A rental firm hires out machine tools and handling axes to workshops, and needs one AC servo motor for the feed screws and belt drives across its fleet. The motor comes with a holding brake, a tachometer and an encoder. It moves between machines several times a year, is lifted by hoist, gets knocked in transport and runs in coolant spray and dust. It must cool itself, because fans clog on these sites. Fitters must be able to change the encoder and time the feedback from the rear, with the motor still on its machine. Cabinets, amplifiers and cable sets are already in the fleet and stay. This is a middle-priced product: cost counts, but so does a long hire life.

| Need | Target or limit |
|---|---|
| Volume | 3,000 a year |
| Torque | 27 N m continuous, 75 N m peak |
| Top speed | 2,000 rpm, both ways |
| Amplifier | 300 V link; 35 A continuous, 100 A for 1 s |
| Load held at rest | 12 N m, brake supply 24 V |
| Feedback | three commutation signals; three-phase tachometer, 3 V per 1,000 rpm; encoder, 1,000 lines |
| Machine face | pilot 130 j6, 4 mm high; four 14 mm holes on a 215 mm circle |
| Shaft end | 32 k6 x 60 mm, key 10 x 8 x 50 mm, M10 centre thread |
| Load on shaft end | 5 kg pulley and 1,500 N belt pull, 30 mm from the machine face |
| Bearing life | 20,000 h |
| Length behind machine face | 570 mm |
| Width | 220 mm |
| Height above shaft axis, power plug fitted | 170 mm |
| Mass | 55 kg |
| Surroundings | 40 C room, IP65 with plugs fitted |
| Cable plugs | power: MIL-C-5015 shell 22; signals: two M23, 12 pins, coded 0 and 20 degrees |

## Design

## What the shaft and case must take

The belt pull and the pulley's weight make about 1,550 N, 30 mm in front of the machine face. The bearing centres lie 24 and 366 mm behind it. The front bearing therefore carries 1,550 x 396 / 342 = 1,800 N, or about 1,870 N with its share of the rotor. The rear one carries at most about 300 N, when the belt pulls upward.

With no fan, heat sets the continuous torque, so the whole outside has to work as a cooler.

## Main choices

| Choice | Alternative | Why the alternative loses |
|---|---|---|
| Ferrite magnets on the rotor | Induction rotor | Its rotor loss adds heat: at 6.4 W/K, each 100 W costs 16 K |
| Ferrite | Rare-earth magnets | They cost more, and come back only if the longer stack doesn't fit |
| Extruded housing | Die-cast housing | One degree of draft over 343 mm is 6 mm a side, all to be machined off the bore |
| Brake beside the front bearing | Brake at the rear | Aluminium outgrows the shaft by 342 x 0.000012 x 75 = 0.3 mm, as much as the brake's gap |
| Power elbow | Upright receptacle | With plug, clamp and cable bend it passes 170 mm |

## Turns between voltage and current

The stator is 160 mm outside, 105 mm in the bore and 225 mm long, with 36 slots. The rotor measures 103.4 mm over its glass band, which leaves a 0.8 mm gap.

Eighteen coils of 13 turns give 78 turns a phase. With block currents two phases work at once. At an estimated 0.32 T cold, the torque per ampere is 2 x 78 x 2 x 0.32 x 0.225 x 0.052 = 1.17 N m. At 2,000 rpm (209 rad/s) that generates 245 V on the 300 V link.

- Sixteen turns a coil would generate 301 V, so the motor would not reach its speed.
- Hot magnets lower the torque to about 0.95 N m per ampere. The motor then takes 28.5 A for 27 N m and, with 4% added for saturation, 82 A for 75 N m. Ten turns would need 37 A, more than the amplifier gives.

The magnets sit in six rings, stepped through one slot pitch against cogging. The glass band holds them at speed with about 13 MPa of hoop stress (0.1 MPa x 51.5 / 0.4).

## Getting 470 W out without a fan

Copper loss at 27 N m is 28.5² x 2 x 0.28 ohm = 455 W, and the brake adds 18 W. Bolted to its machine, the motor should shed about 6.4 W/K. At standstill that puts the case 74 K above a 40 C room, at 114 C. This is an estimate and needs a heat run.

The housing is 192 mm across, flush with the flange. Its 24 grooves, 5 mm wide and 6 mm deep, add 288 mm to a 768 mm outline. The corner recesses give access to the M12 mounting screws from behind and hold the lifting eyes.

The stack must stay in close contact with the aluminium. Its seat is 0.1 mm tight, but aluminium gains 0.0018 mm/K on this diameter, so a plain shrink fit lets go 55 K above room temperature. Stack and housing are therefore joined at 150 C with heat-conducting epoxy in the gap. A key and two snap rings back up the bond.

## Bearings, shaft and brake

A 6208 carries about 29 kN: (29 / 1.87)³ = 3,700 million turns, or 31,000 h at 2,000 rpm. A 6206 there would give about 9,500 h. At the rear a 6206 floats against a 180 N wave washer; with the 300 N that makes about 0.6 kN, and (19.5 / 0.6)³ gives 286,000 h.

At peak torque the output key sees 75 / 0.016 = 4,700 N on about 104 mm², or 45 MPa. In the circlip groove the belt bends the shaft with 1,550 x 45 / 5,180 = 13 MPa; even five times that, for the notch, is far below C45's 250 MPa or so in fatigue.

The brake is a bought permanent-magnet unit for 14 N m. Its spigot also clamps the outer ring of the front bearing.

## Feedback timed from the rear

The tachometer, the Hall board and the encoder sit in line behind the rear bearing. Dowels and keys fix the angles, so only 3 degrees each way are left to trim. Three windows in the encoder carrier let a straight driver reach the screws of the tachometer and the board. The bellows coupling's set screws face one window too. A fitter removes only the cover.

## Plugs, leads and water

Phase leads leave the rear winding head through a silicone grommet into the elbow. The brake's pair runs from the front in a sleeve above the stack. Power contacts are rated 46 A continuous. The two M23 sockets are coded 20 degrees apart, so their plugs cannot be swapped. Toothed washers bond receptacle, elbow and housing, and the earth lead has its own screw on bare metal.

Four O-rings, four flat gaskets and a two-lip shaft seal close the case.

## Materials and processes at 3,000 a year

| Piece | Material | Process | What it asks of the shape |
|---|---|---|---|
| Housing | aluminium 6063-T6 | extruded, machined, painted | one section for the full length |
| Flange, shield, feedback housing, cover, carrier | aluminium A380 | die-cast, turned, drilled; all but the carrier painted | draft; 0.6 mm stock on seats |
| Power elbow | aluminium A380 | die-cast with three slides, milled, painted | each cavity open to one draw |
| Stator and tachometer sheets | electrical steel M400-50A | stamped | 0.5 mm sheet |
| Shaft | steel C45 | turned, milled, seal track hardened, ground | steps falling from one collar |
| Rotor core | steel S355 | turned from tube, ground | two short lands |
| Balance rings | aluminium 6061-T6 | turned | metal to drill away |
| Magnet hubs | steel 11SMnPb30 | turned, broached, zinc-plated | through keyway |
| Hall board | FR4 | etched, soldered | ring with driver notches |
| Rating plate | aluminium 5052-H32 | laser-cut, painted | flat |

Bearings, brake, encoder, coupling, magnets, seals, connectors and the warning plate are bought.

## Building and servicing

1. Bond the wound stator into the housing, then fit and wire the elbow while both ends are open.
2. Build bearing and brake into the flange, press it on the finished rotor, and guide both into the stator. The brake is plugged in 60 mm short of home.
3. Add shield, feedback housing, tachometer, board, carrier and encoder from the rear. Set the timing and close the cover.

## Check against the brief

| Target | Verdict |
|---|---|
| 27 N m continuous | Not met at 2,000 rpm, where iron loss adds heat; expected at standstill and low speed, to be tested. The stack must grow, with fewer turns of thicker wire, until the fall in copper loss makes up for this; whether the 58 mm and 7 kg left for it and the larger brake are enough is still to be calculated |
| 75 N m peak | Current met by estimate, 82 A; to be tested |
| 2,000 rpm on 300 V | Met at 27 N m by calculation, 245 + 28.5 x 0.56 = 261 V; speed at 75 N m to be calculated |
| Amplifier 35 / 100 A | 28.5 / 82 A by estimate; to be tested |
| Hold 12 N m on 24 V | Not met safely: 14 / 12 = 1.17, and a hanging load needs 1.3 |
| Feedback signals | Encoder met, 1,000 lines; tachometer 2 x 198 x 0.26 x 0.012 x 0.023 x 105 = 3 V by estimate, to be tested; the three Hall latches aren't in the model yet and must be added |
| Machine face, shaft end, plugs | Met: 130 j6 x 4, 14 mm holes on 215 mm; 32 k6 x 60, key 10 x 8 x 50, M10; M23 coded 0 and 20 degrees. Power plug not shown: its insert has the maker's own pattern and must be ordered to match the fleet's cables |
| Shaft-end load, 20,000 h | Bearing fatigue met, 31,000 h; grease life in hot bearings to be tested |
| Length 570 mm | Met, 512 mm |
| Width 220 mm | Met, 197 mm over a lifting eye |
| Height 170 mm | Met, 151 mm: the plug's axis lies at 131 mm, its half width is about 20 mm |
| Mass 55 kg | Met, 48 kg |
| Hoist, knocks | One M8 eye carries 140 kg straight up, against 48 kg; the rings stand across a slanting sling, so a spreader bar is needed. Knocks to be tested, above all on the elbow |
| 40 C room, IP65 | Heat not met at 27 N m and 2,000 rpm, see above; IP65 to be tested |
| Encoder and timing from the rear | Met, four cover screws |
| 3,000 a year, middle price | Processes suit the volume; price open until costed |

Two weak spots can hurt someone, and the first still needs a remedy before release, the second the rental firm's answer on guards:

- The brake holds about half the rated torque, so no hanging load may exceed 14 / 1.3 = 10.8 N m. It must give way to one that holds 12 x 1.3 = 15.6 N m when hot, which may be longer; an axis with more than 12 N m hanging needs a brake or counterweight of its own.
- The case is too hot to touch at full load. A yellow plate with the hot-surface sign is therefore riveted on top, behind the rating plate, and the manual must demand a guard on the machine, well clear of the case, wherever a hand can reach; mesh on the motor itself would clog, as fans do here.

The encoder should reach about 95 C and is ordered for 100 C, too thin a margin for an estimate. Its heat at 2,000 rpm must be worked out, and a hotter-rated one or an insulated carrier chosen if need be.

I accept these:
- A burnt winding costs the housing as well, because the stator is bonded in.
- A brake change means taking the motor off its machine.
- The elbow's two front screws need a ball-end driver held at 20 degrees.

The model below still has the small brake and the short stack. I won't release it until both are put right and the open points settled.

design.py (build123d, millimetres) builds the pieces and their assembly, and ends with product, the parts list, where each made piece names the folder of its shop programs. Its other words: bodies: what moves as one, the first standing still; joins: how the copies of a body hold; joints: a tree, each at 0 in the pose drawn; cables: drawn only; order: each copy with the way it comes from, and how far; show: about six seconds of the product at work; in_place: wound, tied or threaded where it sits; yearly: how many are made in a year; spec: the ratings, loads, sizes and flows of such a product; drives: what moves each axis; tools: tool points with their payload; tolerances: datums, sizes and fits that matter, by piece. Part 1 of 3:

FILE: design.py
"""Self-cooled permanent-magnet AC servo motor, 192 mm frame, with brake, tachometer and encoder.

Round pieces are built about their own Z, which points to the drive end; their Y is up.
Angles about the shaft run from their X, so that the top lies at 90 degrees.
Turned outlines are lists of (radius, z); a third number rounds that corner.
"""
import math
from functools import cache

from build123d import *


# ---------------------------------------------------------------- frame
HALF = 96                       # half the flange, and the height of the shaft
FLANGE_T, HOUSING_L, SHIELD_L, FEEDBACK_L, COVER_L = 17, 343, 26, 44, 82
HOUSING_X = -FLANGE_T
SHIELD_X = HOUSING_X - HOUSING_L
FEEDBACK_X = SHIELD_X - SHIELD_L
COVER_X = FEEDBACK_X - FEEDBACK_L
TOP = 90
STOCK = 0.6                     # machining stock on the die castings
CORED_LEAD = 9                  # depth of the cast leads for tapped holes
LEAD_IN = 0.5
JIG_POINT = 118                 # of the twist drills in the jigs
PLAY = 0.05                     # a side, off each spigot
PITCH = {2.5: 0.45, 3: 0.5, 4: 0.7, 5: 0.8, 8: 1.25, 10: 1.5}
TAP_DRILL = {2.5: 2.05, 3: 2.5, 4: 3.3, 5: 4.2, 8: 6.8, 10: 8.5}
CLEARANCE = {2.5: 2.9, 3: 3.4, 4: 4.5, 5: 5.5, 8: 9}
TIE_POINTS = [(u * 57, v * 78) for u, v in ((1, 1), (-1, 1), (-1, -1), (1, -1))]
TIE_THREAD, TIE_WASHER_T = 20, 1.6
PIN_D, PIN_L, PIN_SEAT, PIN_HOLE_D = 4, 10, 6, 4.1  # grooved pins clock all that sets the commutation

# ---------------------------------------------------------------- housing
RECESS, RECESS_R = 64, 12
GROOVE_W, GROOVE_FIRST, GROOVE_PITCH, GROOVES = 5, 39, 9.5, 3
GROOVE_DEPTH = 6                # leaves 2.5 beside the threads of the eyes
EDGE_BREAK, ROOT_BREAK = 0.4, 1  # the die's small radii
# The stator has a bonded shrink fit: stack and housing are joined at 150 C, where the bore stands 0.07 a side clear, and heat-conducting
# epoxy is cured in that gap. With this film the grip is 0.24 on the diameter cold and lasts to 150 C; the case stays under 115 C
STATOR_R, SHRINK = 80, 0.05     # a side, metal to metal; the film isn't drawn
SEAT_R = STATOR_R - SHRINK
RAW_BORE_R = 78                 # as extruded, with stock for the die's 1.3 on the diameter and for uneven walls
RELIEF_BORE_R = 80.5            # round the winding heads
STOP_RING, STOP_RING_T, STOP_GROOVE_W = (77.5, 82), 2.5, 2.65  # a snap ring at each end of the stack
STOP_RING_GAP, STACK_PLAY = 16, 0.3  # the gap lets the brake leads through
CHANNEL_W, CHANNEL_R = 8.3, 83.5  # for the brake leads
STATOR_KEYWAY_W, STATOR_KEYWAY_R = 8.05, 83.2
REGISTER_R, REGISTER_DEPTH, SPIGOT_L = 85, 8.5, 8
EYE_Y = 83.5                    # the ring swings 1.5 clear of the recess's wall
EYES = [(-EYE_Y, -243, -25), (EYE_Y, -80, 98)]  # y, x, and the turn at which each eye seats
EYE_SEAT_D, EYE_SEAT_Z, EYE_THREAD = 21, RECESS - 0.3, 15.5
ELBOW_X = -335
ELBOW_SEAT, ELBOW_SEAT_Z = (42, 42, 4), HALF - 0.3  # milled, and masked from the paint: the earth lug lies on bare metal
LEAD_SLOT, LEAD_SLOT_X, GROMMET_WALL = (24, 16), ELBOW_X + 3, 1
GROMMET_END_Z = 79              # past the opening's edge in the bore, round which the phase leads bend
EARTH_X, EARTH_THREAD, LUG_PLATE_T, LOCK_WASHER_T = ELBOW_X - 11, 8, 0.8, 0.5
PLATE, PLATE_R, PLATE_T, PLATE_X = (75, 40), 1.5, 0.5, -66.5
WARNING_X = -150                # the hot-surface warning, a plate of the same size
RIVET_SPAN, RIVET_D, RIVET_HOLE_D, RIVET_DEPTH = 70, 2, 2.2, 6

# ---------------------------------------------------------------- front flange
CORNER_CLIP = 19.5
PILOT_R, PILOT_H = 65, 4
MOUNT_R, MOUNT_D = 107.5, 14
POCKET_DEPTH, POCKET_WALL = 11, 4
POCKET_RING, BOSS_CIRCLE_R = (66.5, 84.5), 82.5
SEAL, SEAL_X = (38, 55, 7), -2  # DIN 3760 lip seal
FRONT_BEARING, FRONT_BEARING_X = (40, 80, 18), -15  # 6208
SHIM_T = 0.5                    # chosen at assembly so that both rings of that bearing are clamped
BRAKE_X, BRAKE_SCREW_R, BRAKE_SCREWS, BRAKE_THREAD = -35, 58, 6, 12.5
BRAKE_R, BRAKE_FLANGE_T, BRAKE_BODY_L, BRAKE_GAP, BRAKE_END_X = 50, 5, 27, 0.3, -75
BRAKE_HEADER_R = 57

# ---------------------------------------------------------------- rear shield
SHIELD_R, SHIELD_T, SHIELD_HUB_R, SHIELD_RIBS, EAR_R = 95, 8, 66, 24, 9.5
POCKET_CORNER, RIB_BLEND = 2, 1
REAR_BEARING, REAR_BEARING_X, WAVE_H = (30, 62, 16), -358, 1.5  # 6206
WAVE_X = REAR_BEARING_X - REAR_BEARING[2] - WAVE_H
FEEDBACK_SPIGOT_R, FEEDBACK_SPIGOT_L = 59, 6
FEEDBACK_SCREW_R, FEEDBACK_THREAD = 49, 9.5
SHIELD_PIN, SHIELD_PIN_OUT = (0, -90.5), 2.5  # clocks the shield on the housing
FEEDBACK_PIN = (FEEDBACK_SCREW_R, 0)  # clocks the feedback housing on the shield

# ---------------------------------------------------------------- feedback housing and cover
FEEDBACK_R, RIM_R, RIM_T, SEAM = 63, 70, 3.5, 0.3
FEEDBACK_FLOOR = 1.5
FEEDBACK_RIBS = [TOP] + [side + turn for side in (0, 180, 270) for turn in (-15, 0, 15)]
LUG_CIRCLE_R, LUG_R, LUG_T, LUG_BOSS_L, LUG_THREAD, LUG_EDGE = 68, 5.5, 5, 13, 8.5, 1.5
SOCKET_ANGLES, SOCKET_X = (TOP + 22.5, TOP - 22.5), -406.5
PAD_H, PAD_W, PAD_CUT, PAD_CUT_SHIFT = 66, 38, (42, 42, 4), 4
SOCKET_HOLE_D, SOCKET_HOLES, SOCKET_FLANGE = 20, 19.8, 25  # M23 flange socket
SOCKET_CODING = (0, 20)         # the inserts' turn against the key, so that neither plug fits the other socket
SOCKET_THREAD = 5.2             # blind, so that no water passes the gasket
CARRIER_R, CARRIER_SEAT, CARRIER_T, CARRIER_FLANGE_T = 61, 4, 7, 3.5
CARRIER_SCREW_R, CARRIER_SCREW_ANGLE, CARRIER_THREAD = 53.5, TOP, 10
COVER_R, COVER_END_R, COVER_EDGE, COVER_WALL = 63.5, 61, 5, 2.7
GUSSET_L, GUSSET_T, GUSSET_SPAN = 15, 2.4, 12.4

# ---------------------------------------------------------------- power elbow
MS_FLANGE, MS_HOLES = 41, 31.75  # MIL-C-5015 shell 22, at both faces of the elbow
GASKET_T, GASKET_GAP, CONNECTOR_FLANGE_T = 1, 0.85, 2.5
ELBOW_W, ELBOW_H, ELBOW_BASE_T, ELBOW_FRONT, ELBOW_PAD_X, ELBOW_AXIS_H = 40, 53, 6.5, 27, 20, 34
ELBOW_PAD_BACK, ELBOW_NICHE, ELBOW_NICHE_TOP, ELBOW_SCALLOP_R, ELBOW_EDGE = 18.6, (11, 12), 29, 4, 2.5
ELBOW_THREAD, RECEPTACLE_THREAD, ELBOW_MOUTH, BOND_WASHER_T = 8, 8, 32, 0.4
POWER_PINS = [(4.6, 4.6), (4.6, -4.6), (-4.6, -4.6), (-4.6, 4.6)]  # U, V, W, earth
PILOT_PINS = [(-1.8, -11.8), (1.8, -11.8), (-1.8, 11.8), (1.8, 11.8)]  # brake and thermal switch
POWER_CONTACT, PILOT_CONTACT = (3.6, 5, 6, 17), (1.6, 2.4, 1.5, 14)  # pin, crimp barrel, length behind the flange and before it
INSERT_Z, BARREL_Z, SHROUD_D, SHROUD_L = (-4.5, 5), 3, 7, 10  # the insert's shrouds reach 4 past the power contacts
SOCKET_TAIL = 11                # contacts end so far behind the flange
SOCKET_PINS = [(6.4, 40 * k) for k in range(9)] + [(2.4, 120 * k) for k in range(3)]

# ---------------------------------------------------------------- stator and rotor, all
SHEET, SHEETS, STACK_X = 0.5, 450, -85  # the count is nominal: sheets are taken off until the pressed stack is at most one sheet short of its length
STACK_L = SHEET * SHEETS
BORE_R, SLOTS, TOOTH_W, SLOT_R, SLOT_MOUTH, SLOT_ROOT_R = 52.5, 36, 2.8, 72.5, 2.4, 2.5
WELD_NOTCH_R, WELD_NOTCHES = 2, 4
STATOR_KEY, STATOR_KEY_R = (8, 5, 90), 78  # DIN 6885-3, fitted in both keyways; it clocks the stack, and could take the peak torque alone
SLOT_PLAY = 0.12                # a side; the sheets are stacked true on their rim, so their stagger shows in the slots
LINER_T, WEDGE_T, WEDGE_LAP, CUFF, HEAD_L, HEAD_R = 0.25, 0.35, 3.5, 3, 31, (54.5, 75)
BELT_ANGLE = 180 / SLOTS        # the middle of the first phase's first pair of slots; the feedback is timed from it
POLES, MAGNET_RINGS, MAGNET_T, MAGNET_ARC, BOND, BAND_T = 6, 6, 10, 54, 0.05, 0.4
ROTOR_R = 51.7
MAGNET_R = ROTOR_R - BAND_T
CORE_R = MAGNET_R - MAGNET_T - BOND
MAGNET_L = STACK_L / MAGNET_RINGS
STAGGER = 360 / SLOTS / MAGNET_RINGS  # the rings step through one slot pitch, against cogging
CORE_FRONT_R, CORE_REAR_R, CORE_LAND, CORE_RELIEF = 22.5, 23.5, 30, 0.3  # the core sits on two stepped lands, and is relieved behind each
CORE_SPIGOT_R, BALANCE_FIT, BALANCE_R, BALANCE_T = 30, 0.05, 50, 6
BALANCE_BAND = 0.025            # on the diameter of ring and spigot, each toward the tight side; the rings are shrunk on at 180 C
CORE_X, CORE_L = STACK_X + BALANCE_T, STACK_L + 2 * BALANCE_T
COLLAR_X = CORE_X - CORE_L
INDEX_PIN_X, INDEX_NOTCH_L = COLLAR_X + 3, 5.2  # in line with the keyways

# ---------------------------------------------------------------- feedback parts, all
TACHO_R, TACHO_BORE_R, TACHO_SHEETS, TACHO_SLOTS, TACHO_X = 38, 23, 24, 18, -391
TACHO_TOOTH_W, TACHO_SLOT_R, TACHO_MOUTH, TACHO_HEAD_L = 3.6, 33, 2, 3.5
TACHO_CUFF = 1.5
TACHO_SHEET = 0.5
TACHO_L = TACHO_SHEET * TACHO_SHEETS
TACHO_EAR_R, TACHO_EAR_W, TACHO_EAR_ANGLE, EAR_GAP_W = 41, 5, 135, 9.2  # the ear clocks the stack in a gap of its seat, and turns it 3 degrees each way
TACHO_TURN = BELT_ANGLE + 360 / POLES
HUB_X, HUB_BORE_R, TACHO_HUB_L, HUB_FLANGE_T, TACHO_RING = -389, 8, 16, 2, (34, 44, 14)
CLAMP_H, CLAMP_LIP, SPACER_L, SPACER_STUD = 3, 1.5, 15, 6
CLAMP_TAKE_UP = 0.3             # a clamp's foot is so much short, so that its lip bears first
TACHO_CLAMP_R, TACHO_CLAMP_ANGLE, SPACER_ANGLE = 43, 30, 60
TACHO_BOSS_X = TACHO_X - TACHO_L + CLAMP_H
BOARD_X = TACHO_BOSS_X - SPACER_L
BOARD_R, BOARD_BORE_R, BOARD_T, HALL_R = 47, 14, 1.6, 17
BOARD_SLOT = (8, 3.4)           # the board turns 3 degrees each way to time the commutation
BOARD_NOTCH_W, BOARD_NOTCH_R = 9, 39  # a driver passes to the tachometer's clamps and its ear
BOARD_NOTCH_ANGLES = [TACHO_CLAMP_ANGLE + 120 * k for k in range(3)] + [TACHO_TURN + TACHO_EAR_ANGLE]
HALL_ANGLE = BELT_ANGLE + 180 / POLES  # the first latch
HEADER_R, HEADER_ANGLES, PIN_PITCH = 40, {9: SOCKET_ANGLES[0], 4: 240}, 2  # JST PH, by ways
HALL_HUB_L, HALL_RING, NUT_WASHER = 19.5, (26, 42, 3), (13, 24, 2.5)
HUB_END_X = HUB_X - TACHO_HUB_L - HALL_HUB_L
NUT_X = HUB_END_X - NUT_WASHER[2]
COUPLING_X, COUPLING_L, COUPLING_R, SET_SCREW_IN = -436, 24, 11, 4.5
ENCODER_X, ENCODER_PILOT_R, ENCODER_L, ENCODER_PLUG_X = -464, 25, 40, -493  # 58 mm synchro flange
ENCODER_CLAMP_R, WINDOW_R, WINDOW_D, WINDOW_ANGLE, CARRIER_TOP_T = 34, 43, 24, SOCKET_ANGLES[1], 5.6
WINDOW_ARC = 30                 # the windows open on the screws of board and tachometer, so both are timed with only the cover off
CARRIER_X = COVER_X + CARRIER_SEAT

# ---------------------------------------------------------------- shaft, all
END_R, END_L, END_THREAD = 16, 60, 22  # shaft end 32 k6 x 60, centre thread DIN 332 D M10
JOURNAL_FIT, CORE_FIT, HUB_PLAY = 0.005, 0.02, 0.01  # a side; the core is heated to 180 C and slides on to the collar
CIRCLIP_T, CIRCLIP_GROOVE = 1.75, (18.75, 1.85)  # DIN 471 40
CIRCLIP_X = FRONT_BEARING_X + SHIM_T
GROOVE_X = CIRCLIP_X + CIRCLIP_T - CIRCLIP_GROOVE[1]  # the clip bears on the groove's front wall
OUTPUT_KEY, OUTPUT_KEY_X = (10, 8, 50), 30  # DIN 6885 A
BRAKE_KEY, BRAKE_KEY_X = (12, 8, 28), -56
HUB_KEY, HUB_KEY_X, HUB_KEYWAY_R = (5, 5, 28), -405.5, 10.3
KEYWAY_DEPTH = {8: 5, 5: 3}     # by the key's height
SHAFT_KEYS = {"output": (OUTPUT_KEY, END_R, OUTPUT_KEY_X), "brake": (BRAKE_KEY, FRONT_BEARING[0] / 2, BRAKE_KEY_X),
              "hub": (HUB_KEY, HUB_BORE_R, HUB_KEY_X)}
NUT_THREAD, THREAD_X, THREAD_END_X, RELIEF_R = (12, 1), -425, -434.5, 5.25
STUB_R, STUB_END_X, STUB_FLAT, STUB_FLAT_L = 5, -445, 4.5, 8

# ---------------------------------------------------------------- machined outlines
O_RING_GROOVE = {3: (2.4, 4), 2: (1.6, 2.65)}  # cord: depth, width, for 20% squeeze
O_RING_LEAD = {3: (0.9, 1.8), 2: (0.7, 1.4)}  # cord: width and length of the cone that eases it into a bore


def spigot(radius, face, end, reach):
    """The turned outline of a spigot."""
    way = math.copysign(1, face - end)
    return [(radius - PLAY - 0.8, end), (radius - PLAY, end + way * 0.8), (radius - PLAY, face), (reach, face)]


def bore(radius, mouth, floor, inner, lead=(LEAD_IN, LEAD_IN)):
    """The turned outline of a bore with its lead-in."""
    way = math.copysign(1, floor - mouth)
    return [(radius + lead[0], mouth), (radius, mouth + way * lead[1]), (radius, floor), (inner, floor)]


def housing_end(clear):
    """The register for a shield, a relief so far in, and the cone that leads into the stator's seat."""
    return bore(REGISTER_R, 0, -REGISTER_DEPTH, RELIEF_BORE_R, O_RING_LEAD[3]) + [(RELIEF_BORE_R, -clear), (SEAT_R - 0.5, -clear - 3)]


HOUSING_FRONT, HOUSING_REAR = housing_end(HOUSING_X - STACK_X), housing_end(STACK_X - STACK_L - SHIELD_X - STOP_RING_T)
STOP_RINGS_X = (STACK_X - STACK_L - STOP_RING_T, STACK_X + STACK_PLAY)  # the rear face of each ring and of its groove
FLANGE_PILOT = [(PILOT_R - 0.8, PILOT_H), (PILOT_R - 0.005, PILOT_H - 0.8), (PILOT_R - 0.005, 0), (124, 0)]
FLANGE_SPIGOT = spigot(REGISTER_R, -FLANGE_T, -FLANGE_T - SPIGOT_L, 124)
FLANGE_SEAL_BORE = bore(SEAL[1] / 2, SEAL_X, SEAL_X - SEAL[2], SEAL[1] / 2 - 1) + [(SEAL[1] / 2 - 1, -12.5)]
FLANGE_SEAT = bore(FRONT_BEARING[1] / 2, BRAKE_X, FRONT_BEARING_X + SHIM_T, 33.5)
SHIELD_SPIGOT = spigot(REGISTER_R, 0, SPIGOT_L, 108)
SHIELD_SEAT = bore(REAR_BEARING[1] / 2 + 0.01, 3, WAVE_X - SHIELD_X, 23.5)
SHIELD_RECESS = bore(FEEDBACK_SPIGOT_R, -SHIELD_L, FEEDBACK_SPIGOT_L - SHIELD_L, 16, O_RING_LEAD[2])
FEEDBACK_SPIGOT = spigot(FEEDBACK_SPIGOT_R, -SEAM, FEEDBACK_SPIGOT_L, 72)
FEEDBACK_REGISTER = [(CARRIER_R + 2.7, -FEEDBACK_L), (CARRIER_R + 2.7, 1.6 - FEEDBACK_L)] + \
    bore(CARRIER_R, 1.6 - FEEDBACK_L, CARRIER_SEAT - FEEDBACK_L, 49)
FEEDBACK_TACHO_SEAT = [(47, TACHO_BOSS_X - FEEDBACK_X)] + \
    bore(TACHO_R + 0.05, TACHO_BOSS_X - FEEDBACK_X, TACHO_X - FEEDBACK_X, 34.5)
COVER_REGISTER = bore(CARRIER_R + 0.05, 0, -CARRIER_SEAT, CARRIER_R - 1.5)
CARRIER_H = CARRIER_X - ENCODER_X
CARRIER_RIM = [(CARRIER_R - PLAY - LEAD_IN, 0), (CARRIER_R - PLAY, -LEAD_IN),
               (CARRIER_R - PLAY, LEAD_IN - CARRIER_T), (CARRIER_R - PLAY - LEAD_IN, -CARRIER_T)]
CARRIER_PILOT = bore(ENCODER_PILOT_R, -CARRIER_H, CARRIER_TOP_T + 1 - CARRIER_H, 0)[:3]
CORE_OUTSIDE = [(CORE_SPIGOT_R - LEAD_IN, 0), (CORE_SPIGOT_R, -LEAD_IN), (CORE_SPIGOT_R, -BALANCE_T), (CORE_R - LEAD_IN, -BALANCE_T), (CORE_R, -BALANCE_T - LEAD_IN)]
CORE_FRONT, CORE_REAR = ([(land + LEAD_IN, 0), (land, -LEAD_IN), (land, -CORE_LAND), (land + CORE_RELIEF, -CORE_LAND - 2), (land + CORE_RELIEF, -CORE_L / 2)]
                         for land in (CORE_FRONT_R, CORE_REAR_R))
CORE_OUTLINE = CORE_FRONT[::-1] + CORE_OUTSIDE + [(r, -CORE_L - z) for r, z in CORE_OUTSIDE[::-1] + CORE_REAR]
BALANCE_BORE_R = CORE_SPIGOT_R - BALANCE_FIT
BALANCE_OUTLINE = [(BALANCE_BORE_R + LEAD_IN, 0), (BALANCE_R - 1, 0), (BALANCE_R, -1), (BALANCE_R, 1 - BALANCE_T),
                   (BALANCE_R - 1, -BALANCE_T), (BALANCE_BORE_R + LEAD_IN, -BALANCE_T),
                   (BALANCE_BORE_R, LEAD_IN - BALANCE_T), (BALANCE_BORE_R, -LEAD_IN)]
# The middle of each magnet, from the core's front face; the mean pole lies on the keyways. A pin stands in every second gap.
MAGNET_MIDDLES = [(-BALANCE_T - (ring + 0.5) * MAGNET_L, TOP + (ring - (MAGNET_RINGS - 1) / 2) * STAGGER + pole * 360 / POLES)
                  for ring in range(MAGNET_RINGS) for pole in range(POLES)]
MAGNET_PINS = [(z, angle + 180 / POLES) for z, angle in MAGNET_MIDDLES[::2]]
HUB_FLANGE_R = HALL_RING[1] / 2


def hub_outline(length, magnet):
    """A hub on the rear of the shaft: the seat for its ring magnet, a flange, and the chamfered bore."""
    seat, flange = magnet[0] / 2 - BOND, HUB_FLANGE_T - length
    return [(seat - LEAD_IN, 0), (seat, -LEAD_IN), (seat, flange), (HUB_FLANGE_R, flange), (HUB_FLANGE_R, LEAD_IN - length), (HUB_FLANGE_R - LEAD_IN, -length),
            (HUB_BORE_R + LEAD_IN, -length), (HUB_BORE_R, LEAD_IN - length), (HUB_BORE_R, -LEAD_IN), (HUB_BORE_R + LEAD_IN, 0)]


TACHO_HUB, HALL_HUB = hub_outline(TACHO_HUB_L, TACHO_RING), hub_outline(HALL_HUB_L, HALL_RING)
HUB_KEYWAY_W = HUB_KEY[0] + 0.04

# Shaft steps from each end to the collar: radius, where the step begins, lead-in.
SHAFT_FRONT = [(END_R + JOURNAL_FIT, END_L, 1), (SEAL[0] / 2, 0, 1), (FRONT_BEARING[0] / 2 + JOURNAL_FIT, SEAL_X - SEAL[2] - 0.5, 0.5),
               (CORE_FRONT_R + CORE_FIT, BRAKE_END_X, 0.5), (CORE_REAR_R + CORE_FIT, COLLAR_X + CORE_LAND, 0.5), (26, COLLAR_X, 0.5)]
SHAFT_REAR = [(STUB_R - HUB_PLAY, STUB_END_X, 0.5), (NUT_THREAD[0] / 2, THREAD_END_X, 0.6), (HUB_BORE_R - HUB_PLAY, THREAD_X + 2.5, 0.5),
              (12, HUB_X, 0.5), (REAR_BEARING[0] / 2 + JOURNAL_FIT, WAVE_X + 0.5, 0.8), (18.5, REAR_BEARING_X, 0.5), (26, COLLAR_X - 10, 0.5)]


# ================================================================ helpers
STANDING, HANGING = (Align.CENTER, Align.CENTER, Align.MIN), (Align.CENTER, Align.CENTER, Align.MAX)


def polar(radius, angle):
    return radius * math.cos(math.radians(angle)), radius * math.sin(math.radians(angle))


def circle_of(radius, count, first=0):
    return [polar(radius, first + k * 360 / count) for k in range(count)]


def square_of(side):
    return circle_of(side / math.sqrt(2), 4, 45)


def turn_corners(corners, angle):
    c, s = polar(1, angle)
    return [(p[0] * c - p[1] * s, p[0] * s + p[1] * c, *p[2:]) for p in corners]


def rounding(before, corner, after):
    """Start, middle and end of the arc that rounds a corner; the bare corner if it has no radius."""
    tip = Vector(*corner[:2])
    if len(corner) == 2:
        return [tip]
    back, on = ((Vector(*p[:2]) - tip).normalized() for p in (before, after))
    half, radius = math.radians(back.get_angle(on)) / 2, corner[2]
    return [tip + back * (radius / math.tan(half)), tip + (back + on).normalized() * (radius / math.sin(half) - radius), tip + on * (radius / math.tan(half))]


def outline(corners, plane=Plane.XZ):
    """A closed sketch through (u, v) corners; a third number rounds that corner."""
    bends = [rounding(corners[k - 1], corner, corners[(k + 1) % len(corners)]) for k, corner in enumerate(corners)]
    edges = []
    for before, bend in zip(bends[-1:] + bends, bends):
        edges += [Edge.make_line(before[-1], bend[0])] if (before[-1] - bend[0]).length > 1e-6 else []
        edges += [Edge.make_three_point_arc(*bend)] if len(bend) == 3 else []
    with BuildSketch() as sketch:
        add(Face(Wire(edges)))
    return plane * sketch.sketch


def above(path, z):
    """All that lies between a turned outline and the level z: what the tool takes away."""
    return outline(path + [(path[-1][0], z), (path[0][0], z)])


def band(inner, outer, z0, z1, edge=0):
    """The section of a plain ring."""
    return outline([(r, z, edge) if edge else (r, z) for r, z in ((inner, z0), (outer, z0), (outer, z1), (inner, z1))])


def seal_groove(radius, middle, cord):
    depth, width = O_RING_GROOVE[cord]
    return band(radius - depth, radius + 1, middle - width / 2, middle + width / 2)


def steps_outline(steps, way):
    """The outline of shaft steps that rise along z (way 1) or against it (way -1)."""
    corners = []
    for (radius, start, lead), before in zip(steps, [None] + steps):
        corners += [(before[0], start)] if before else []
        corners += [(radius - lead, start), (radius, start + way * lead)]
    return corners


def drill_depth(d, thread):
    return thread + 2.5 * PITCH[d]


@cache
def tapped_hole(d, thread):
    """A blind tapped hole along -Z with its drill point."""
    core, depth = TAP_DRILL[d] / 2, drill_depth(d, thread)
    with BuildPart() as hole:
        revolve(outline([(0, 1), (d / 2, 1), (d / 2, -thread), (core, -thread), (core, -depth),
                         (0, -depth - core * math.tan(math.radians(20)))]), Axis.Z)
    return hole.part


@cache
def drilled_hole(d, depth, point=140):
    """A blind hole along -Z with its drill point."""
    with BuildPart() as hole:
        revolve(outline([(0, 1), (d / 2, 1), (d / 2, -depth), (0, -depth - d / 2 / math.tan(math.radians(point / 2)))]), Axis.Z)
    return hole.part


def radial(radius, angle, z):
    """A plane on a cylinder about Z; its own Z points outward."""
    return Plane((*polar(radius, angle), z), x_dir=(0, 0, 1), z_dir=(*polar(1, angle), 0))


def upward(z):
    """Locations on this plane drill along +Z."""
    return Plane.XY.offset(z).rotated((0, 180, 0))


def pad_plane(angle):
    """The face of a signal socket's pad: X along the shaft, Z outward."""
    return radial(PAD_H, angle, SOCKET_X - FEEDBACK_X)


# ================================================================ housing
def housing_corners():
    """The extruded outline: flat bands, cooling grooves and corner recesses."""
    floor, half = HALF - GROOVE_DEPTH, GROOVE_W / 2
    wall = [(floor, half - ROOT_BREAK), (floor + ROOT_BREAK, half), (HALF - EDGE_BREAK, half), (HALF, half + EDGE_BREAK)]
    groove = [(u, -v) for u, v in reversed(wall)] + wall
    side = [(u, GROOVE_FIRST + k * GROOVE_PITCH + v) for k in range(GROOVES) for u, v in groove]
    side += [(HALF, RECESS - EDGE_BREAK), (HALF - EDGE_BREAK, RECESS)]
    quarter = side + [(RECESS, RECESS, RECESS_R)] + [(v, u) for u, v in reversed(side)]
    return [p for k in range(4) for p in turn_corners(quarter, 90 * k)]


def housing_hollow():
    """The extruded bore with its lead channel."""
    with BuildSketch() as hollow:
        Circle(RAW_BORE_R)
        RectangleRounded(CHANNEL_W, CHANNEL_R, 1.5, align=(Align.CENTER, Align.MIN))
    return hollow.sketch


def make_housing():
    """Origin on the front face."""
    top = Plane((0, HALF, -HOUSING_X), x_dir=(1, 0, 0), z_dir=(0, 1, 0))  # its Y is the motor's -x
    shelf, pad = top.offset(EYE_SEAT_Z - HALF), top.offset(ELBOW_SEAT_Z - HALF)
    with BuildPart() as housing:
        extrude(outline(housing_corners(), Plane.XY), -HOUSING_L, dir=(0, 0, 1))
        extrude(housing_hollow(), -HOUSING_L, mode=Mode.SUBTRACT)
        Hole(SEAT_R)
        Box(STATOR_KEYWAY_W, STATOR_KEYWAY_R, HOUSING_L, align=(Align.CENTER, Align.MAX, Align.MAX), mode=Mode.SUBTRACT)
        revolve(above(HOUSING_FRONT, 1), Axis.Z, mode=Mode.SUBTRACT)
        revolve(above([(r, -HOUSING_L - z) for r, z in HOUSING_REAR], -HOUSING_L - 1), Axis.Z, mode=Mode.SUBTRACT)
        for x in STOP_RINGS_X:
            revolve(band(0, STOP_RING[1], x - HOUSING_X, x - HOUSING_X + STOP_GROOVE_W), Axis.Z, mode=Mode.SUBTRACT)
        with Locations(Plane.XY, upward(-HOUSING_L)), Locations(*TIE_POINTS):
            add(tapped_hole(8, TIE_THREAD), mode=Mode.SUBTRACT)
        with Locations(upward(-HOUSING_L)), Locations(SHIELD_PIN):
            add(drilled_hole(PIN_D, PIN_L - SHIELD_PIN_OUT, JIG_POINT), mode=Mode.SUBTRACT)
        with Locations(shelf), Locations(*[(y, -x) for y, x, _ in EYES]):
            Cylinder(EYE_SEAT_D / 2, 10, align=STANDING, mode=Mode.SUBTRACT)
            add(tapped_hole(8, EYE_THREAD), mode=Mode.SUBTRACT)
        with BuildSketch(top), Locations((0, -LEAD_SLOT_X)):
            SlotOverall(*LEAD_SLOT)
        extrude(amount=-20, mode=Mode.SUBTRACT)
        with BuildSketch(pad), Locations((0, -ELBOW_X)):
            RectangleRounded(*ELBOW_SEAT)
        extrude(amount=1, mode=Mode.SUBTRACT)
        with Locations(pad):
            with Locations(*[(u, v - ELBOW_X) for u, v in square_of(MS_HOLES)]):
                add(tapped_hole(3, ELBOW_THREAD), mode=Mode.SUBTRACT)
            with Locations((0, -EARTH_X)):
                add(tapped_hole(4, EARTH_THREAD), mode=Mode.SUBTRACT)
        with Locations(top), Locations((0, -PLATE_X), (0, -WARNING_X)), GridLocations(0, RIVET_SPAN, 1, 2):
            Hole(RIVET_D / 2, RIVET_DEPTH)
    return housing.part


# ================================================================ front flange
def flange_pockets():
    """The cored pockets of the mounting face."""
    inner, outer = POCKET_RING
    edge, rib = HALF - POCKET_WALL, POCKET_WALL / 2
    with BuildSketch() as sector:
        Circle(outer)
        Rectangle(2 * (22 - POCKET_WALL), 2 * edge)
        Circle(inner, mode=Mode.SUBTRACT)
        Polygon((HALF, HALF + rib * math.sqrt(2)), (rib, HALF), (rib, rib + rib * math.sqrt(2)), align=None, mode=Mode.INTERSECT)
        with Locations(polar(BOSS_CIRCLE_R, 45)):
            Circle(8.4, mode=Mode.SUBTRACT)
        fillet(sector.vertices(), 1.5)
    corner = outline([(22, edge, 1.5), (77.5, edge, 1.5), (77.5, 86.6, 1.5), (70.5, 86, 8), (65.5, 80, 8), (67.2, 69.8, 1.5), (55, 66.5, 7),
                      (43, 78.5, 20), (22, 86, 1.5)], Plane.XY)
    with BuildSketch() as pockets:
        with PolarLocations(0, 4):
            add([sector.sketch, corner, sector.sketch.mirror(Plane.YZ), corner.mirror(Plane.YZ)])
        with PolarLocations(BOSS_CIRCLE_R, 4, 45):
            Circle(5)
    return pockets.sketch


@cache
def flange_casting():
    """Origin on the mounting face."""
    rear, hub_end, seat = -FLANGE_T - STOCK, BRAKE_X - STOCK, FRONT_BEARING_X + SHIM_T - STOCK
    with BuildPart() as casting:
        with BuildSketch(Plane.XY.offset(rear)) as plate:
            Rectangle(2 * HALF, 2 * HALF)
            chamfer(plate.vertices(), CORNER_CLIP)
            fillet(plate.vertices(), 4)
        extrude(amount=STOCK - rear, taper=1)
        Hole(PILOT_R - 1)
        revolve(outline([(26.6, SEAL_X), (33, SEAL_X, 1), (34, -7.6, 1.5), (61, -7.6, 2), (62.2, PILOT_H, 1), (PILOT_R + 0.5, PILOT_H),
                         (PILOT_R + 0.8, 0), (PILOT_R + 0.8, rear), (62.5, rear, 1), (61.5, -12, 2), (45.4, -12, 2), (44.6, hub_end),
                         (39.6, hub_end), (38.9, seat, 0.8), (34.4, seat), (34, -11.5, 1), (26, -11.5)]), Axis.Z)
        revolve(outline([(76.5, rear + 1), (76.5, rear), (78.5, rear, 1.5), (79, -FLANGE_T - SPIGOT_L, 1), (REGISTER_R + 0.5, -FLANGE_T - SPIGOT_L),
                         (REGISTER_R + 0.8, rear), (REGISTER_R + 0.8, rear + 1)]), Axis.Z)
        with BuildSketch(Plane.XY.offset(-11.5)) as bosses:  # for the brake
            with PolarLocations(BRAKE_SCREW_R, BRAKE_SCREWS):
                Circle(5.2)
                Rectangle(BRAKE_SCREW_R - 43, 3.6, align=(Align.MAX, Align.CENTER))
            fillet(bosses.vertices(), 1.2)
        extrude(amount=hub_end + 11.5, taper=1.2)
        with BuildSketch(Plane.XY.offset(rear + 1)), PolarLocations(71, BRAKE_SCREWS):
            RectangleRounded(21, 3.6, 1.2)
        extrude(amount=-6, taper=3)
        extrude(Plane.XY.offset(STOCK) * flange_pockets(), -POCKET_DEPTH - STOCK, taper=2.5, mode=Mode.SUBTRACT)
        with BuildSketch(Plane.XY.offset(STOCK)), PolarLocations(MOUNT_R, 4, 45):
            Circle(MOUNT_D / 2 - 0.3)
        extrude(amount=rear - STOCK, taper=2, mode=Mode.SUBTRACT)
        with BuildSketch(Plane.XY.offset(hub_end)), PolarLocations(BRAKE_SCREW_R, BRAKE_SCREWS):
            Circle(2)
        extrude(amount=CORED_LEAD, taper=3, mode=Mode.SUBTRACT)
    return casting.part


def make_front_flange():
    with BuildPart() as flange:
        add(flange_casting())
        revolve(above(FLANGE_PILOT, PILOT_H + 1), Axis.Z, mode=Mode.SUBTRACT)
        revolve(above(FLANGE_SEAL_BORE + [(0, FLANGE_SEAL_BORE[-1][1])], 1), Axis.Z, mode=Mode.SUBTRACT)
        revolve(above(FLANGE_SPIGOT, BRAKE_X), Axis.Z, mode=Mode.SUBTRACT)
        revolve(seal_groove(REGISTER_R, -FLANGE_T - SPIGOT_L / 2, 3), Axis.Z, mode=Mode.SUBTRACT)
        revolve(band(0, PILOT_R, BRAKE_X, BRAKE_X - 1), Axis.Z, mode=Mode.SUBTRACT)
        revolve(above(FLANGE_SEAT, BRAKE_X - 1), Axis.Z, mode=Mode.SUBTRACT)
        with PolarLocations(MOUNT_R, 4, 45):
            Hole(MOUNT_D / 2)
        with Locations(*TIE_POINTS):
            Hole(CLEARANCE[8] / 2)
        with Locations(upward(BRAKE_X)), PolarLocations(BRAKE_SCREW_R, BRAKE_SCREWS):
            add(tapped_hole(5, BRAKE_THREAD), mode=Mode.SUBTRACT)
    return flange.part


# ================================================================ rear shield
def shield_rib():
    """One of the triangular ribs between hub and rim."""
    with BuildPart() as rib:
        for z, reach, width in ((-4, SHIELD_R - 0.8, 3.9), (-SHIELD_T + 0.3, SHIELD_R - 1.2, 3.7), (0.5 - SHIELD_L, SHIELD_HUB_R + 1.5, 2.7)):
            with BuildSketch(Plane.XY.offset(z)), Locations(((reach + 62.5) / 2, 0)):
                RectangleRounded(reach - 62.5, width, 1.1)
        loft(ruled=True)
    return rib.part


@cache
def shield_casting():
    """Origin on the face that meets the housing."""
    floor, seat, end = FEEDBACK_SPIGOT_L - SHIELD_L - STOCK, WAVE_X - SHIELD_X, -SHIELD_L - STOCK
    with BuildPart() as casting:
        with BuildSketch(Plane.XY.offset(STOCK)) as plate:
            Circle(SHIELD_R)
            with Locations(*TIE_POINTS):
                Circle(EAR_R)
            fillet([v for v in plate.vertices() if abs(v.Y) > 1 and abs(math.hypot(v.X, v.Y) - SHIELD_R) < 0.01], 5)
        extrude(amount=-SHIELD_T - STOCK, taper=2)
        chamfer(casting.faces().sort_by(Axis.Z)[0].edges(), 0.7)
        with BuildSketch(Plane.XY.offset(3 - SHIELD_T)):  # the pockets between the ribs
            Circle(SHIELD_R - 4.5)
            Circle(SHIELD_HUB_R - 6, mode=Mode.SUBTRACT)
            with Locations(*TIE_POINTS):
                Circle(EAR_R, mode=Mode.SUBTRACT)
            with PolarLocations(0, SHIELD_RIBS // 2, angular_range=180):
                Rectangle(2 * SHIELD_R, 4.2, mode=Mode.SUBTRACT)
            offset(amount=-POCKET_CORNER)
            offset(amount=POCKET_CORNER)
        extrude(amount=-3.5, taper=-8, mode=Mode.SUBTRACT)
        Hole(SHIELD_HUB_R - 3)
        revolve(outline([(17, floor), (17.4, seat - 0.7), (24, seat - 0.7), (24.3, seat + STOCK), (29.9, seat + STOCK, 0.5), (30.6, 3), (36.5, 3, 1),
                         (37.2, seat, 2), (60, seat, 2), (61, STOCK, 1.5), (SHIELD_HUB_R + 2.5, STOCK), (SHIELD_HUB_R + 2.5, -5), (SHIELD_HUB_R, -5, 2),
                         (SHIELD_HUB_R - 0.7, end), (58.5, end), (58.1, floor, 0.5)]), Axis.Z)
        revolve(outline([(76.5, 0), (76.5, STOCK), (78.5, STOCK, 1.5), (79, SPIGOT_L, 1), (REGISTER_R + 0.5, SPIGOT_L),
                         (REGISTER_R + 0.8, STOCK), (REGISTER_R + 0.8, 0)]), Axis.Z)
        with PolarLocations(0, SHIELD_RIBS):
            add(shield_rib())
        fillet([e for e in casting.edges() if abs((e @ 0).Z - (e @ 1).Z) > 10 and abs(math.hypot(e.center().X, e.center().Y) - SHIELD_HUB_R) < 1], RIB_BLEND)
        with BuildSketch(Plane.XY.offset(seat - 1)):  # inner ribs and bosses
            with PolarLocations(FEEDBACK_SCREW_R, 8):
                RectangleRounded(29, 3.6, 1.2)
            with Locations(FEEDBACK_PIN, *circle_of(FEEDBACK_SCREW_R, 4, 45)):
                Circle(5.4)
        extrude(amount=12, taper=2)
        with BuildSketch(Plane.XY.offset(floor)), PolarLocations(FEEDBACK_SCREW_R, 4, 45):
            Circle(2)
        extrude(amount=CORED_LEAD, taper=3, mode=Mode.SUBTRACT)
        with BuildSketch(Plane.XY.offset(floor)), Locations(FEEDBACK_PIN):
            Circle(1.6)
        extrude(amount=PIN_SEAT, taper=3, mode=Mode.SUBTRACT)
    return casting.part


def make_rear_shield():
    with BuildPart() as shield:
        add(shield_casting())
        revolve(above(SHIELD_SPIGOT, SPIGOT_L + 1), Axis.Z, mode=Mode.SUBTRACT)
        revolve(seal_groove(REGISTER_R, SPIGOT_L / 2, 3), Axis.Z, mode=Mode.SUBTRACT)
        revolve(above(SHIELD_SEAT, SPIGOT_L), Axis.Z, mode=Mode.SUBTRACT)
        revolve(above([(RIM_R, -SHIELD_L)] + SHIELD_RECESS, -SHIELD_L - 1), Axis.Z, mode=Mode.SUBTRACT)
        with Locations(*TIE_POINTS):
            Hole(CLEARANCE[8] / 2)
        with Locations(upward(FEEDBACK_SPIGOT_L - SHIELD_L)), PolarLocations(FEEDBACK_SCREW_R, 4, 45):
            add(tapped_hole(5, FEEDBACK_THREAD), mode=Mode.SUBTRACT)
        with Locations(Pos(*FEEDBACK_PIN) * upward(FEEDBACK_SPIGOT_L - SHIELD_L).location):
            add(drilled_hole(PIN_D, PIN_SEAT), mode=Mode.SUBTRACT)
        with Locations(SHIELD_PIN):
            add(drilled_hole(PIN_HOLE_D, SHIELD_PIN_OUT + 0.5, JIG_POINT), mode=Mode.SUBTRACT)
    return shield.part


# ================================================================ feedback housing, carrier and cover
@cache
def feedback_casting():
    """Origin on the rear face of the shield."""
    end, rim, front, shoulder = -FEEDBACK_L - STOCK, RIM_T - FEEDBACK_L, FEEDBACK_SPIGOT_L + STOCK, STOCK - SEAM
    ledge, seat_top, carrier_seat = TACHO_X - FEEDBACK_X - STOCK, TACHO_BOSS_X - FEEDBACK_X - STOCK, CARRIER_SEAT - FEEDBACK_L - STOCK
    with BuildPart() as casting:
        revolve(outline([(0, front), (FEEDBACK_SPIGOT_R + 0.5, front), (FEEDBACK_SPIGOT_R + 0.8, shoulder), (FEEDBACK_R - 0.9, shoulder),
                         (FEEDBACK_R - 0.2, rim + 3.5, 1.5), (PAD_H - 0.4, rim + 3.5, 1), (PAD_H - 0.2, rim), (RIM_R - 0.2, rim, 0.8), (RIM_R, end), (0, end)]), Axis.Z)
        with BuildSketch(Plane.XY.offset(rim - 0.5)) as ribbed:
            Circle(FEEDBACK_R)
            with Locations(*[Rot(Z=a) for a in FEEDBACK_RIBS + [45 + 90 * k for k in range(4)]]), Locations((RIM_R - 5.4, 0)):
                RectangleRounded(10, 4, 1.7)
            with Locations(*[Rot(Z=a) for a in SOCKET_ANGLES]), Locations((PAD_H + 1.2, 0)):
                RectangleRounded(14, PAD_W + 1, 1.7, align=(Align.MAX, Align.CENTER))
            fillet([v for v in ribbed.vertices() if abs(math.hypot(v.X, v.Y) - FEEDBACK_R) < 0.01 and abs(v.Y) > 0.01], 0.6)
        extrude(amount=shoulder - rim + 0.5, taper=1)
        with BuildSketch(Plane.XY.offset(end)):
            with PolarLocations(LUG_CIRCLE_R - 2, 4, 45):
                SlotCenterToCenter(4, 2 * LUG_R)
            with Locations(*[polar(FEEDBACK_R + 1.2, TOP + side * 39.5) for side in (1, -1)]):  # between lug and pad
                Circle(3)
        lugs = extrude(amount=LUG_BOSS_L + STOCK, taper=2, mode=Mode.PRIVATE)
        add([lug.fillet(LUG_EDGE, lug.edges().group_by(Axis.Z)[-1]) for lug in lugs.solids()])
        revolve(outline([(0, end), (CARRIER_R - 0.5, end), (CARRIER_R - 0.8, carrier_seat), (59.5, carrier_seat), (58.5, -4.5, 1), (55.2, -4.5, 1),
                         (54.8, FEEDBACK_FLOOR, 1), (41.6, FEEDBACK_FLOOR, 1), (40.9, seat_top), (TACHO_R - 0.4, seat_top), (TACHO_R - 0.8, ledge),
                         (35.5, ledge), (35.3, ledge + 3.4), (38, ledge + 3.4, 1), (38.5, front), (0, front)]), Axis.Z, mode=Mode.SUBTRACT)
        with BuildSketch(Plane.XY.offset(FEEDBACK_FLOOR + 1)), PolarLocations(CARRIER_SCREW_R - 4.4, 3, CARRIER_SCREW_ANGLE):
            RectangleRounded(18, 8.8, 4, align=(Align.MIN, Align.CENTER))
        pillars = extrude(amount=carrier_seat - FEEDBACK_FLOOR - 1, taper=0.7, mode=Mode.PRIVATE)
        add(pillars & Cylinder(FEEDBACK_SPIGOT_R + 0.6, 2 * FEEDBACK_L, mode=Mode.PRIVATE))
        with BuildSketch(Plane.XY.offset(FEEDBACK_FLOOR + 1)):  # for the tachometer's clamps and the board's spacers
            with Locations(*circle_of(TACHO_CLAMP_R, 3, TACHO_CLAMP_ANGLE), *circle_of(TACHO_CLAMP_R, 3, SPACER_ANGLE)):
                Circle(3.9)
        extrude(amount=seat_top - FEEDBACK_FLOOR - 1, taper=2)
        with BuildSketch(Plane.XY.offset(ledge + 2 * STOCK)), PolarLocations(TACHO_R + 1, 1, TACHO_TURN + TACHO_EAR_ANGLE):  # the gap for the ear
            Rectangle(10, EAR_GAP_W)
        extrude(amount=-TACHO_L, taper=-2, mode=Mode.SUBTRACT)
        with BuildSketch(Plane.XY.offset(end)), PolarLocations(LUG_CIRCLE_R, 4, 45):
            Circle(1.6)  # leads for the cover screws
        extrude(amount=6, taper=3, mode=Mode.SUBTRACT)
    return casting.part


def make_feedback_housing():
    with BuildPart() as housing:
        add(feedback_casting())
        revolve(above([(0, FEEDBACK_SPIGOT_L)] + FEEDBACK_SPIGOT, FEEDBACK_SPIGOT_L + 1), Axis.Z, mode=Mode.SUBTRACT)
        revolve(seal_groove(FEEDBACK_SPIGOT_R, FEEDBACK_SPIGOT_L / 2, 2), Axis.Z, mode=Mode.SUBTRACT)
        revolve(above([(RIM_R + 5, -FEEDBACK_L)] + FEEDBACK_REGISTER, -FEEDBACK_L - 1), Axis.Z, mode=Mode.SUBTRACT)
        revolve(above(FEEDBACK_TACHO_SEAT, TACHO_BOSS_X - FEEDBACK_X - 1), Axis.Z, mode=Mode.SUBTRACT)
        with Locations(Plane.XY.offset(FEEDBACK_FLOOR)):
            with PolarLocations(FEEDBACK_SCREW_R, 4, 45):
                Hole(CLEARANCE[5] / 2, FEEDBACK_SPIGOT_L)
            with Locations(FEEDBACK_PIN):
                Hole(PIN_HOLE_D / 2, FEEDBACK_SPIGOT_L)
        for z, radius, count, angle, d, thread in feedback_threads():
            with Locations(upward(z)), Locations(*[(-u, v) for u, v in circle_of(radius, count, angle)]):
                add(tapped_hole(d, thread), mode=Mode.SUBTRACT)
        for plane in map(pad_plane, SOCKET_ANGLES):
            with BuildSketch(plane), Locations((PAD_CUT_SHIFT, 0)):
                RectangleRounded(*PAD_CUT)
            extrude(amount=5, mode=Mode.SUBTRACT)
            with BuildSketch(plane):
                Circle(SOCKET_HOLE_D / 2)
            extrude(amount=-10, mode=Mode.SUBTRACT)
            with Locations(plane), Locations(*square_of(SOCKET_HOLES)):
                add(tapped_hole(2.5, SOCKET_THREAD), mode=Mode.SUBTRACT)
    return housing.part


def feedback_threads():
    """Tapped from the rear: level, circle, count, first angle, size, length."""
    return [(-FEEDBACK_L, LUG_CIRCLE_R, 4, 45, 4, LUG_THREAD),
            (CARRIER_SEAT - FEEDBACK_L, CARRIER_SCREW_R, 3, CARRIER_SCREW_ANGLE, 4, CARRIER_THREAD),
            *[(TACHO_BOSS_X - FEEDBACK_X, TACHO_CLAMP_R, 3, angle, 3, 8) for angle in (TACHO_CLAMP_ANGLE, SPACER_ANGLE)]]


CARRIER_ROOM = [(ENCODER_PILOT_R - 0.9, CARRIER_TOP_T - CARRIER_H), (36.5, CARRIER_TOP_T - CARRIER_H, 2), (42, STOCK)]

@cache
def carrier_casting():
    """The bell that holds the encoder; origin on its seat."""
    top = -CARRIER_H - STOCK
    with BuildPart() as casting:
        revolve(outline(CARRIER_ROOM + [(CARRIER_R + 0.8, STOCK), (CARRIER_R + 0.5, -CARRIER_T), (58.6, -CARRIER_T, 0.5),
                                        (58.3, -CARRIER_FLANGE_T, 1), (45, -CARRIER_FLANGE_T, 2), (40, top, 1), (ENCODER_PILOT_R - 0.5, top)]), Axis.Z)
        with BuildSketch(Plane.XY.offset(top)), PolarLocations(0, 3, WINDOW_ANGLE):
            SlotArc(Edge.make_circle(WINDOW_R, start_angle=-WINDOW_ARC, end_angle=0), WINDOW_D + 1.2)
        extrude(amount=STOCK - top, taper=1.5, mode=Mode.SUBTRACT)
    return casting.part


def make_encoder_carrier():
    with BuildPart() as carrier:
        add(carrier_casting())
        revolve(outline([(0, 0), *CARRIER_RIM, (CARRIER_R - PLAY - LEAD_IN, -CARRIER_T - 1), (RIM_R, -CARRIER_T - 1), (RIM_R, 1), (0, 1)]),
                Axis.Z, mode=Mode.SUBTRACT)
        revolve(above([(WINDOW_R, -CARRIER_H), *CARRIER_PILOT, (0, CARRIER_PILOT[-1][1])], -CARRIER_H - 1), Axis.Z, mode=Mode.SUBTRACT)
        with PolarLocations(CARRIER_SCREW_R, 3, CARRIER_SCREW_ANGLE):
            Hole(CLEARANCE[4] / 2)
        with Locations((0, 0, -CARRIER_H)), PolarLocations(ENCODER_CLAMP_R, 3, WINDOW_ANGLE + 60):
            Hole(3 / 2, CARRIER_TOP_T + 3)
    return carrier.part


def cover_gusset(side):
    """One of the two gussets that flank a lug."""
    with BuildPart() as gusset:
        for z, reach, width in ((1 - LUG_T, LUG_CIRCLE_R + 4, GUSSET_T + 0.4), (-LUG_T - GUSSET_L, COVER_R - 0.9, GUSSET_T - 0.4)):
            with BuildSketch(Plane.XY.offset(z)), Locations(((reach + 60.5) / 2, side * GUSSET_SPAN / 2)):
                RectangleRounded(reach - 60.5, width, 0.9)
        loft(ruled=True)
    return gusset.part


@cache
def cover_casting():
    """Origin on its rim."""
    with BuildPart() as casting:
        with BuildSketch(Plane.XY.offset(STOCK)) as rim:
            Circle(RIM_R)
            with PolarLocations(LUG_CIRCLE_R, 4, 45):
                RectangleRounded(2 * LUG_R, GUSSET_SPAN + GUSSET_T + 1.4, 3)
        extrude(amount=-LUG_T - STOCK, taper=2.5)
        revolve(outline([(0, 0), (COVER_R + 0.9, 0), (COVER_R + 0.7, -LUG_T - 2, 0.4), (COVER_R, -LUG_T - 2.3), (COVER_END_R, -COVER_L, COVER_EDGE),
                         (0, -COVER_L)]), Axis.Z)
        with PolarLocations(0, 4, 45):
            add([cover_gusset(1), cover_gusset(-1)])
        revolve(outline([(0, STOCK), (CARRIER_R - 0.4, STOCK), (COVER_END_R - COVER_WALL, COVER_WALL - COVER_L, COVER_EDGE - 2),
                         (0, COVER_WALL - COVER_L)]), Axis.Z, mode=Mode.SUBTRACT)
    return casting.part


def make_cover():
    with BuildPart() as cover:
        add(cover_casting())
        revolve(above([(RIM_R + 6, 0)] + COVER_REGISTER, 1), Axis.Z, mode=Mode.SUBTRACT)
        with PolarLocations(LUG_CIRCLE_R, 4, 45):
            Hole(CLEARANCE[4] / 2, LUG_T + 1)
    return cover.part


# ================================================================ power elbow and rating plate
ELBOW_FACE = Plane((ELBOW_FRONT, 0, ELBOW_AXIS_H), x_dir=(0, 1, 0), z_dir=(1, 0, 0))


def elbow_niche(side):
    """The niche for a front base screw, which a straight ball-end driver reaches at 20 degrees; a slide draws it out sideways."""
    back, inside = ELBOW_NICHE
    with BuildPart() as niche:
        for y, grow in ((inside, 0), (MS_FLANGE / 2 + 1, 0.4)):
            add(outline([(back - grow, ELBOW_BASE_T), (ELBOW_PAD_X + 1, ELBOW_BASE_T), (ELBOW_PAD_X + 1, ELBOW_AXIS_H - MS_FLANGE / 2 - 0.1),
                         (ELBOW_PAD_X - 0.4 + grow, ELBOW_AXIS_H - MS_FLANGE / 2 - 0.1), (ELBOW_PAD_X - 0.4 + grow, ELBOW_NICHE_TOP + grow, 2),
                         (back - grow, ELBOW_NICHE_TOP + grow, 2)], Plane.XZ.offset(-side * y)))
        loft(ruled=True)
    return niche.part


def elbow_mouth():
    """The opening behind the receptacle, which steps in past the niches; a slide draws it out to the front."""
    with BuildPart() as mouth:
        for depth, below_niches in ((5, ELBOW_MOUTH), (20, 18)):
            with BuildSketch(ELBOW_FACE.offset(STOCK)) as opening:
                Rectangle(below_niches, ELBOW_MOUTH)
                with Locations((0, ELBOW_MOUTH / 2)):
                    Rectangle(ELBOW_MOUTH, ELBOW_MOUTH / 2 + 2.2, align=(Align.CENTER, Align.MAX))
                with Locations(*square_of(MS_HOLES)):
                    Circle(3.3, mode=Mode.SUBTRACT)
                fillet(opening.vertices(), 2)
            extrude(amount=-depth, taper=2.5)
    return mouth.part


def elbow_room():
    """The room for the leads, open to the base."""
    wall = ELBOW_W / 2 - 3
    with BuildPart() as room:
        with BuildSketch(Plane.XY.offset(-STOCK)) as plan:
            Rectangle(2 * wall, 2 * wall)
            with Locations((-MS_HOLES / 2, MS_HOLES / 2), (-MS_HOLES / 2, -MS_HOLES / 2)):
                Circle(ELBOW_SCALLOP_R + 2.7, mode=Mode.SUBTRACT)
            with GridLocations(0, ELBOW_W, 1, 2), Locations((ELBOW_PAD_X, 0)):
                Rectangle(2 * (ELBOW_PAD_X - ELBOW_NICHE[0] + 1.8), ELBOW_W - 2 * ELBOW_NICHE[1] + 3, mode=Mode.SUBTRACT)
            fillet(plan.vertices(), 2)
        extrude(amount=ELBOW_H - 3 + STOCK, taper=1.5)
        fillet(room.faces().sort_by(Axis.Z)[-1].edges(), 0.6)
    return room.part


@cache
def elbow_casting():
    """Origin in the middle of its base; X points to the receptacle."""
    pad_bottom = ELBOW_AXIS_H - MS_FLANGE / 2
    with BuildPart() as casting:
        with BuildSketch(Plane.XY.offset(ELBOW_BASE_T)) as plan:
            Rectangle(ELBOW_W, ELBOW_W)
            with Locations((-MS_HOLES / 2 - 10, MS_HOLES / 2 + 10), (-MS_HOLES / 2 - 10, -MS_HOLES / 2 - 10)):
                RectangleRounded(20 + 2 * ELBOW_SCALLOP_R, 20 + 2 * ELBOW_SCALLOP_R, ELBOW_SCALLOP_R - 0.5, mode=Mode.SUBTRACT)
            fillet([v for v in plan.vertices() if max(abs(v.X), abs(v.Y)) > ELBOW_W / 2 - 0.01 and v.X < 0], ELBOW_EDGE + 0.8)
        extrude(amount=ELBOW_H - ELBOW_BASE_T, taper=0.8)
        fillet([e for e in casting.faces().sort_by(Axis.Z)[-1].edges() if e.center().X < ELBOW_W / 2 - 2], ELBOW_EDGE)
        with BuildSketch(Plane.XY.offset(-STOCK)):
            RectangleRounded(MS_FLANGE, MS_FLANGE, 3.5)
        extrude(amount=ELBOW_BASE_T + STOCK, taper=2)
        with BuildSketch(Plane.XY.offset(pad_bottom)), Locations((ELBOW_PAD_BACK, 0)):
            Rectangle(12, MS_FLANGE + 0.6, align=(Align.MIN, Align.CENTER))
        pad = extrude(amount=MS_FLANGE, taper=0.8, mode=Mode.PRIVATE)
        add(pad.fillet(ELBOW_EDGE, pad.edges().filter_by(Axis.X).group_by(Axis.Z)[-1]))
        split(bisect_by=ELBOW_FACE.offset(STOCK), keep=Keep.BOTTOM)
        add([elbow_room(), elbow_mouth(), elbow_niche(1), elbow_niche(-1)], mode=Mode.SUBTRACT)
    return casting.part


def make_power_elbow():
    with BuildPart() as elbow:
        add(elbow_casting())
        split(bisect_by=Plane.XY, keep=Keep.TOP)
        split(bisect_by=ELBOW_FACE, keep=Keep.BOTTOM)
        with Locations(*square_of(MS_HOLES)):
            Hole(CLEARANCE[3] / 2, ELBOW_BASE_T + 0.5)
        with Locations(ELBOW_FACE), Locations(*square_of(MS_HOLES)):
            add(tapped_hole(3, RECEPTACLE_THREAD), mode=Mode.SUBTRACT)
    return elbow.part


def make_rating_plate():
    with BuildPart() as plate:
        with BuildSketch():
            RectangleRounded(*PLATE, PLATE_R)
            with GridLocations(RIVET_SPAN, 0, 2, 1):
                Circle(RIVET_HOLE_D / 2, mode=Mode.SUBTRACT)
        extrude(amount=PLATE_T)
    return plate.part


# ================================================================ stator and tachometer stator
def flank(radius, slots, tooth):
    """Half the width of a slot between parallel teeth, at that radius."""
    return radius * math.tan(math.pi / slots) - tooth / 2 / math.cos(math.pi / slots)


def slot_corners(bore_r, bottom, slots, tooth, mouth, root):
    """A semi-closed slot on the X axis, open to the bore."""
    half = [(bore_r - 1, mouth / 2), (bore_r + 0.8, mouth / 2), (bore_r + 2, flank(bore_r + 2, slots, tooth)), (bottom, flank(bottom, slots, tooth), root)]
    return [(p[0], -p[1], *p[2:]) for p in half] + half[::-1]


def slot_filling(start, bottom, slots, tooth, root, inset):
    """What lies in a slot from the radius start outward, so far off its walls."""
    half = [(start, flank(start, slots, tooth) - inset), (bottom - inset, flank(bottom - inset, slots, tooth) - inset, root - inset)]
    return outline([(p[0], -p[1], *p[2:]) for p in half] + half[::-1], Plane.XY)


STATOR_SLOT = slot_corners(BORE_R, SLOT_R, SLOTS, TOOTH_W, SLOT_MOUTH, SLOT_ROOT_R)
TACHO_SLOT = slot_corners(TACHO_BORE_R, TACHO_SLOT_R, TACHO_SLOTS, TACHO_TOOTH_W, TACHO_MOUTH, SLOT_ROOT_R)
STATOR_KEYWAY = [(side * STATOR_KEYWAY_W / 2, -radius) for side, radius in ((-1, STATOR_R + 0.8), (1, STATOR_R + 0.8), (1, STATOR_KEY_R), (-1, STATOR_KEY_R))]
WEDGE_R = BORE_R + 2
LINED = SLOT_PLAY + LINER_T     # from a slot's wall to the inside of its liner


def in_slot(start, inset):
    return slot_filling(start, SLOT_R, SLOTS, TOOTH_W, SLOT_ROOT_R, inset)


def in_tacho_slot(start, inset):
    return slot_filling(TACHO_BORE_R + start, TACHO_SLOT_R, TACHO_SLOTS, TACHO_TOOTH_W, SLOT_ROOT_R, inset)


def slot_copper():
    """Thirteen conductors of four strands: what the liner and the wedge leave free."""
    with BuildSketch() as copper:
        add([in_slot(WEDGE_R + WEDGE_T, LINED + WEDGE_T + 0.02), in_slot(WEDGE_R + WEDGE_LAP + 0.1, LINED + 0.02)])
    return copper.sketch
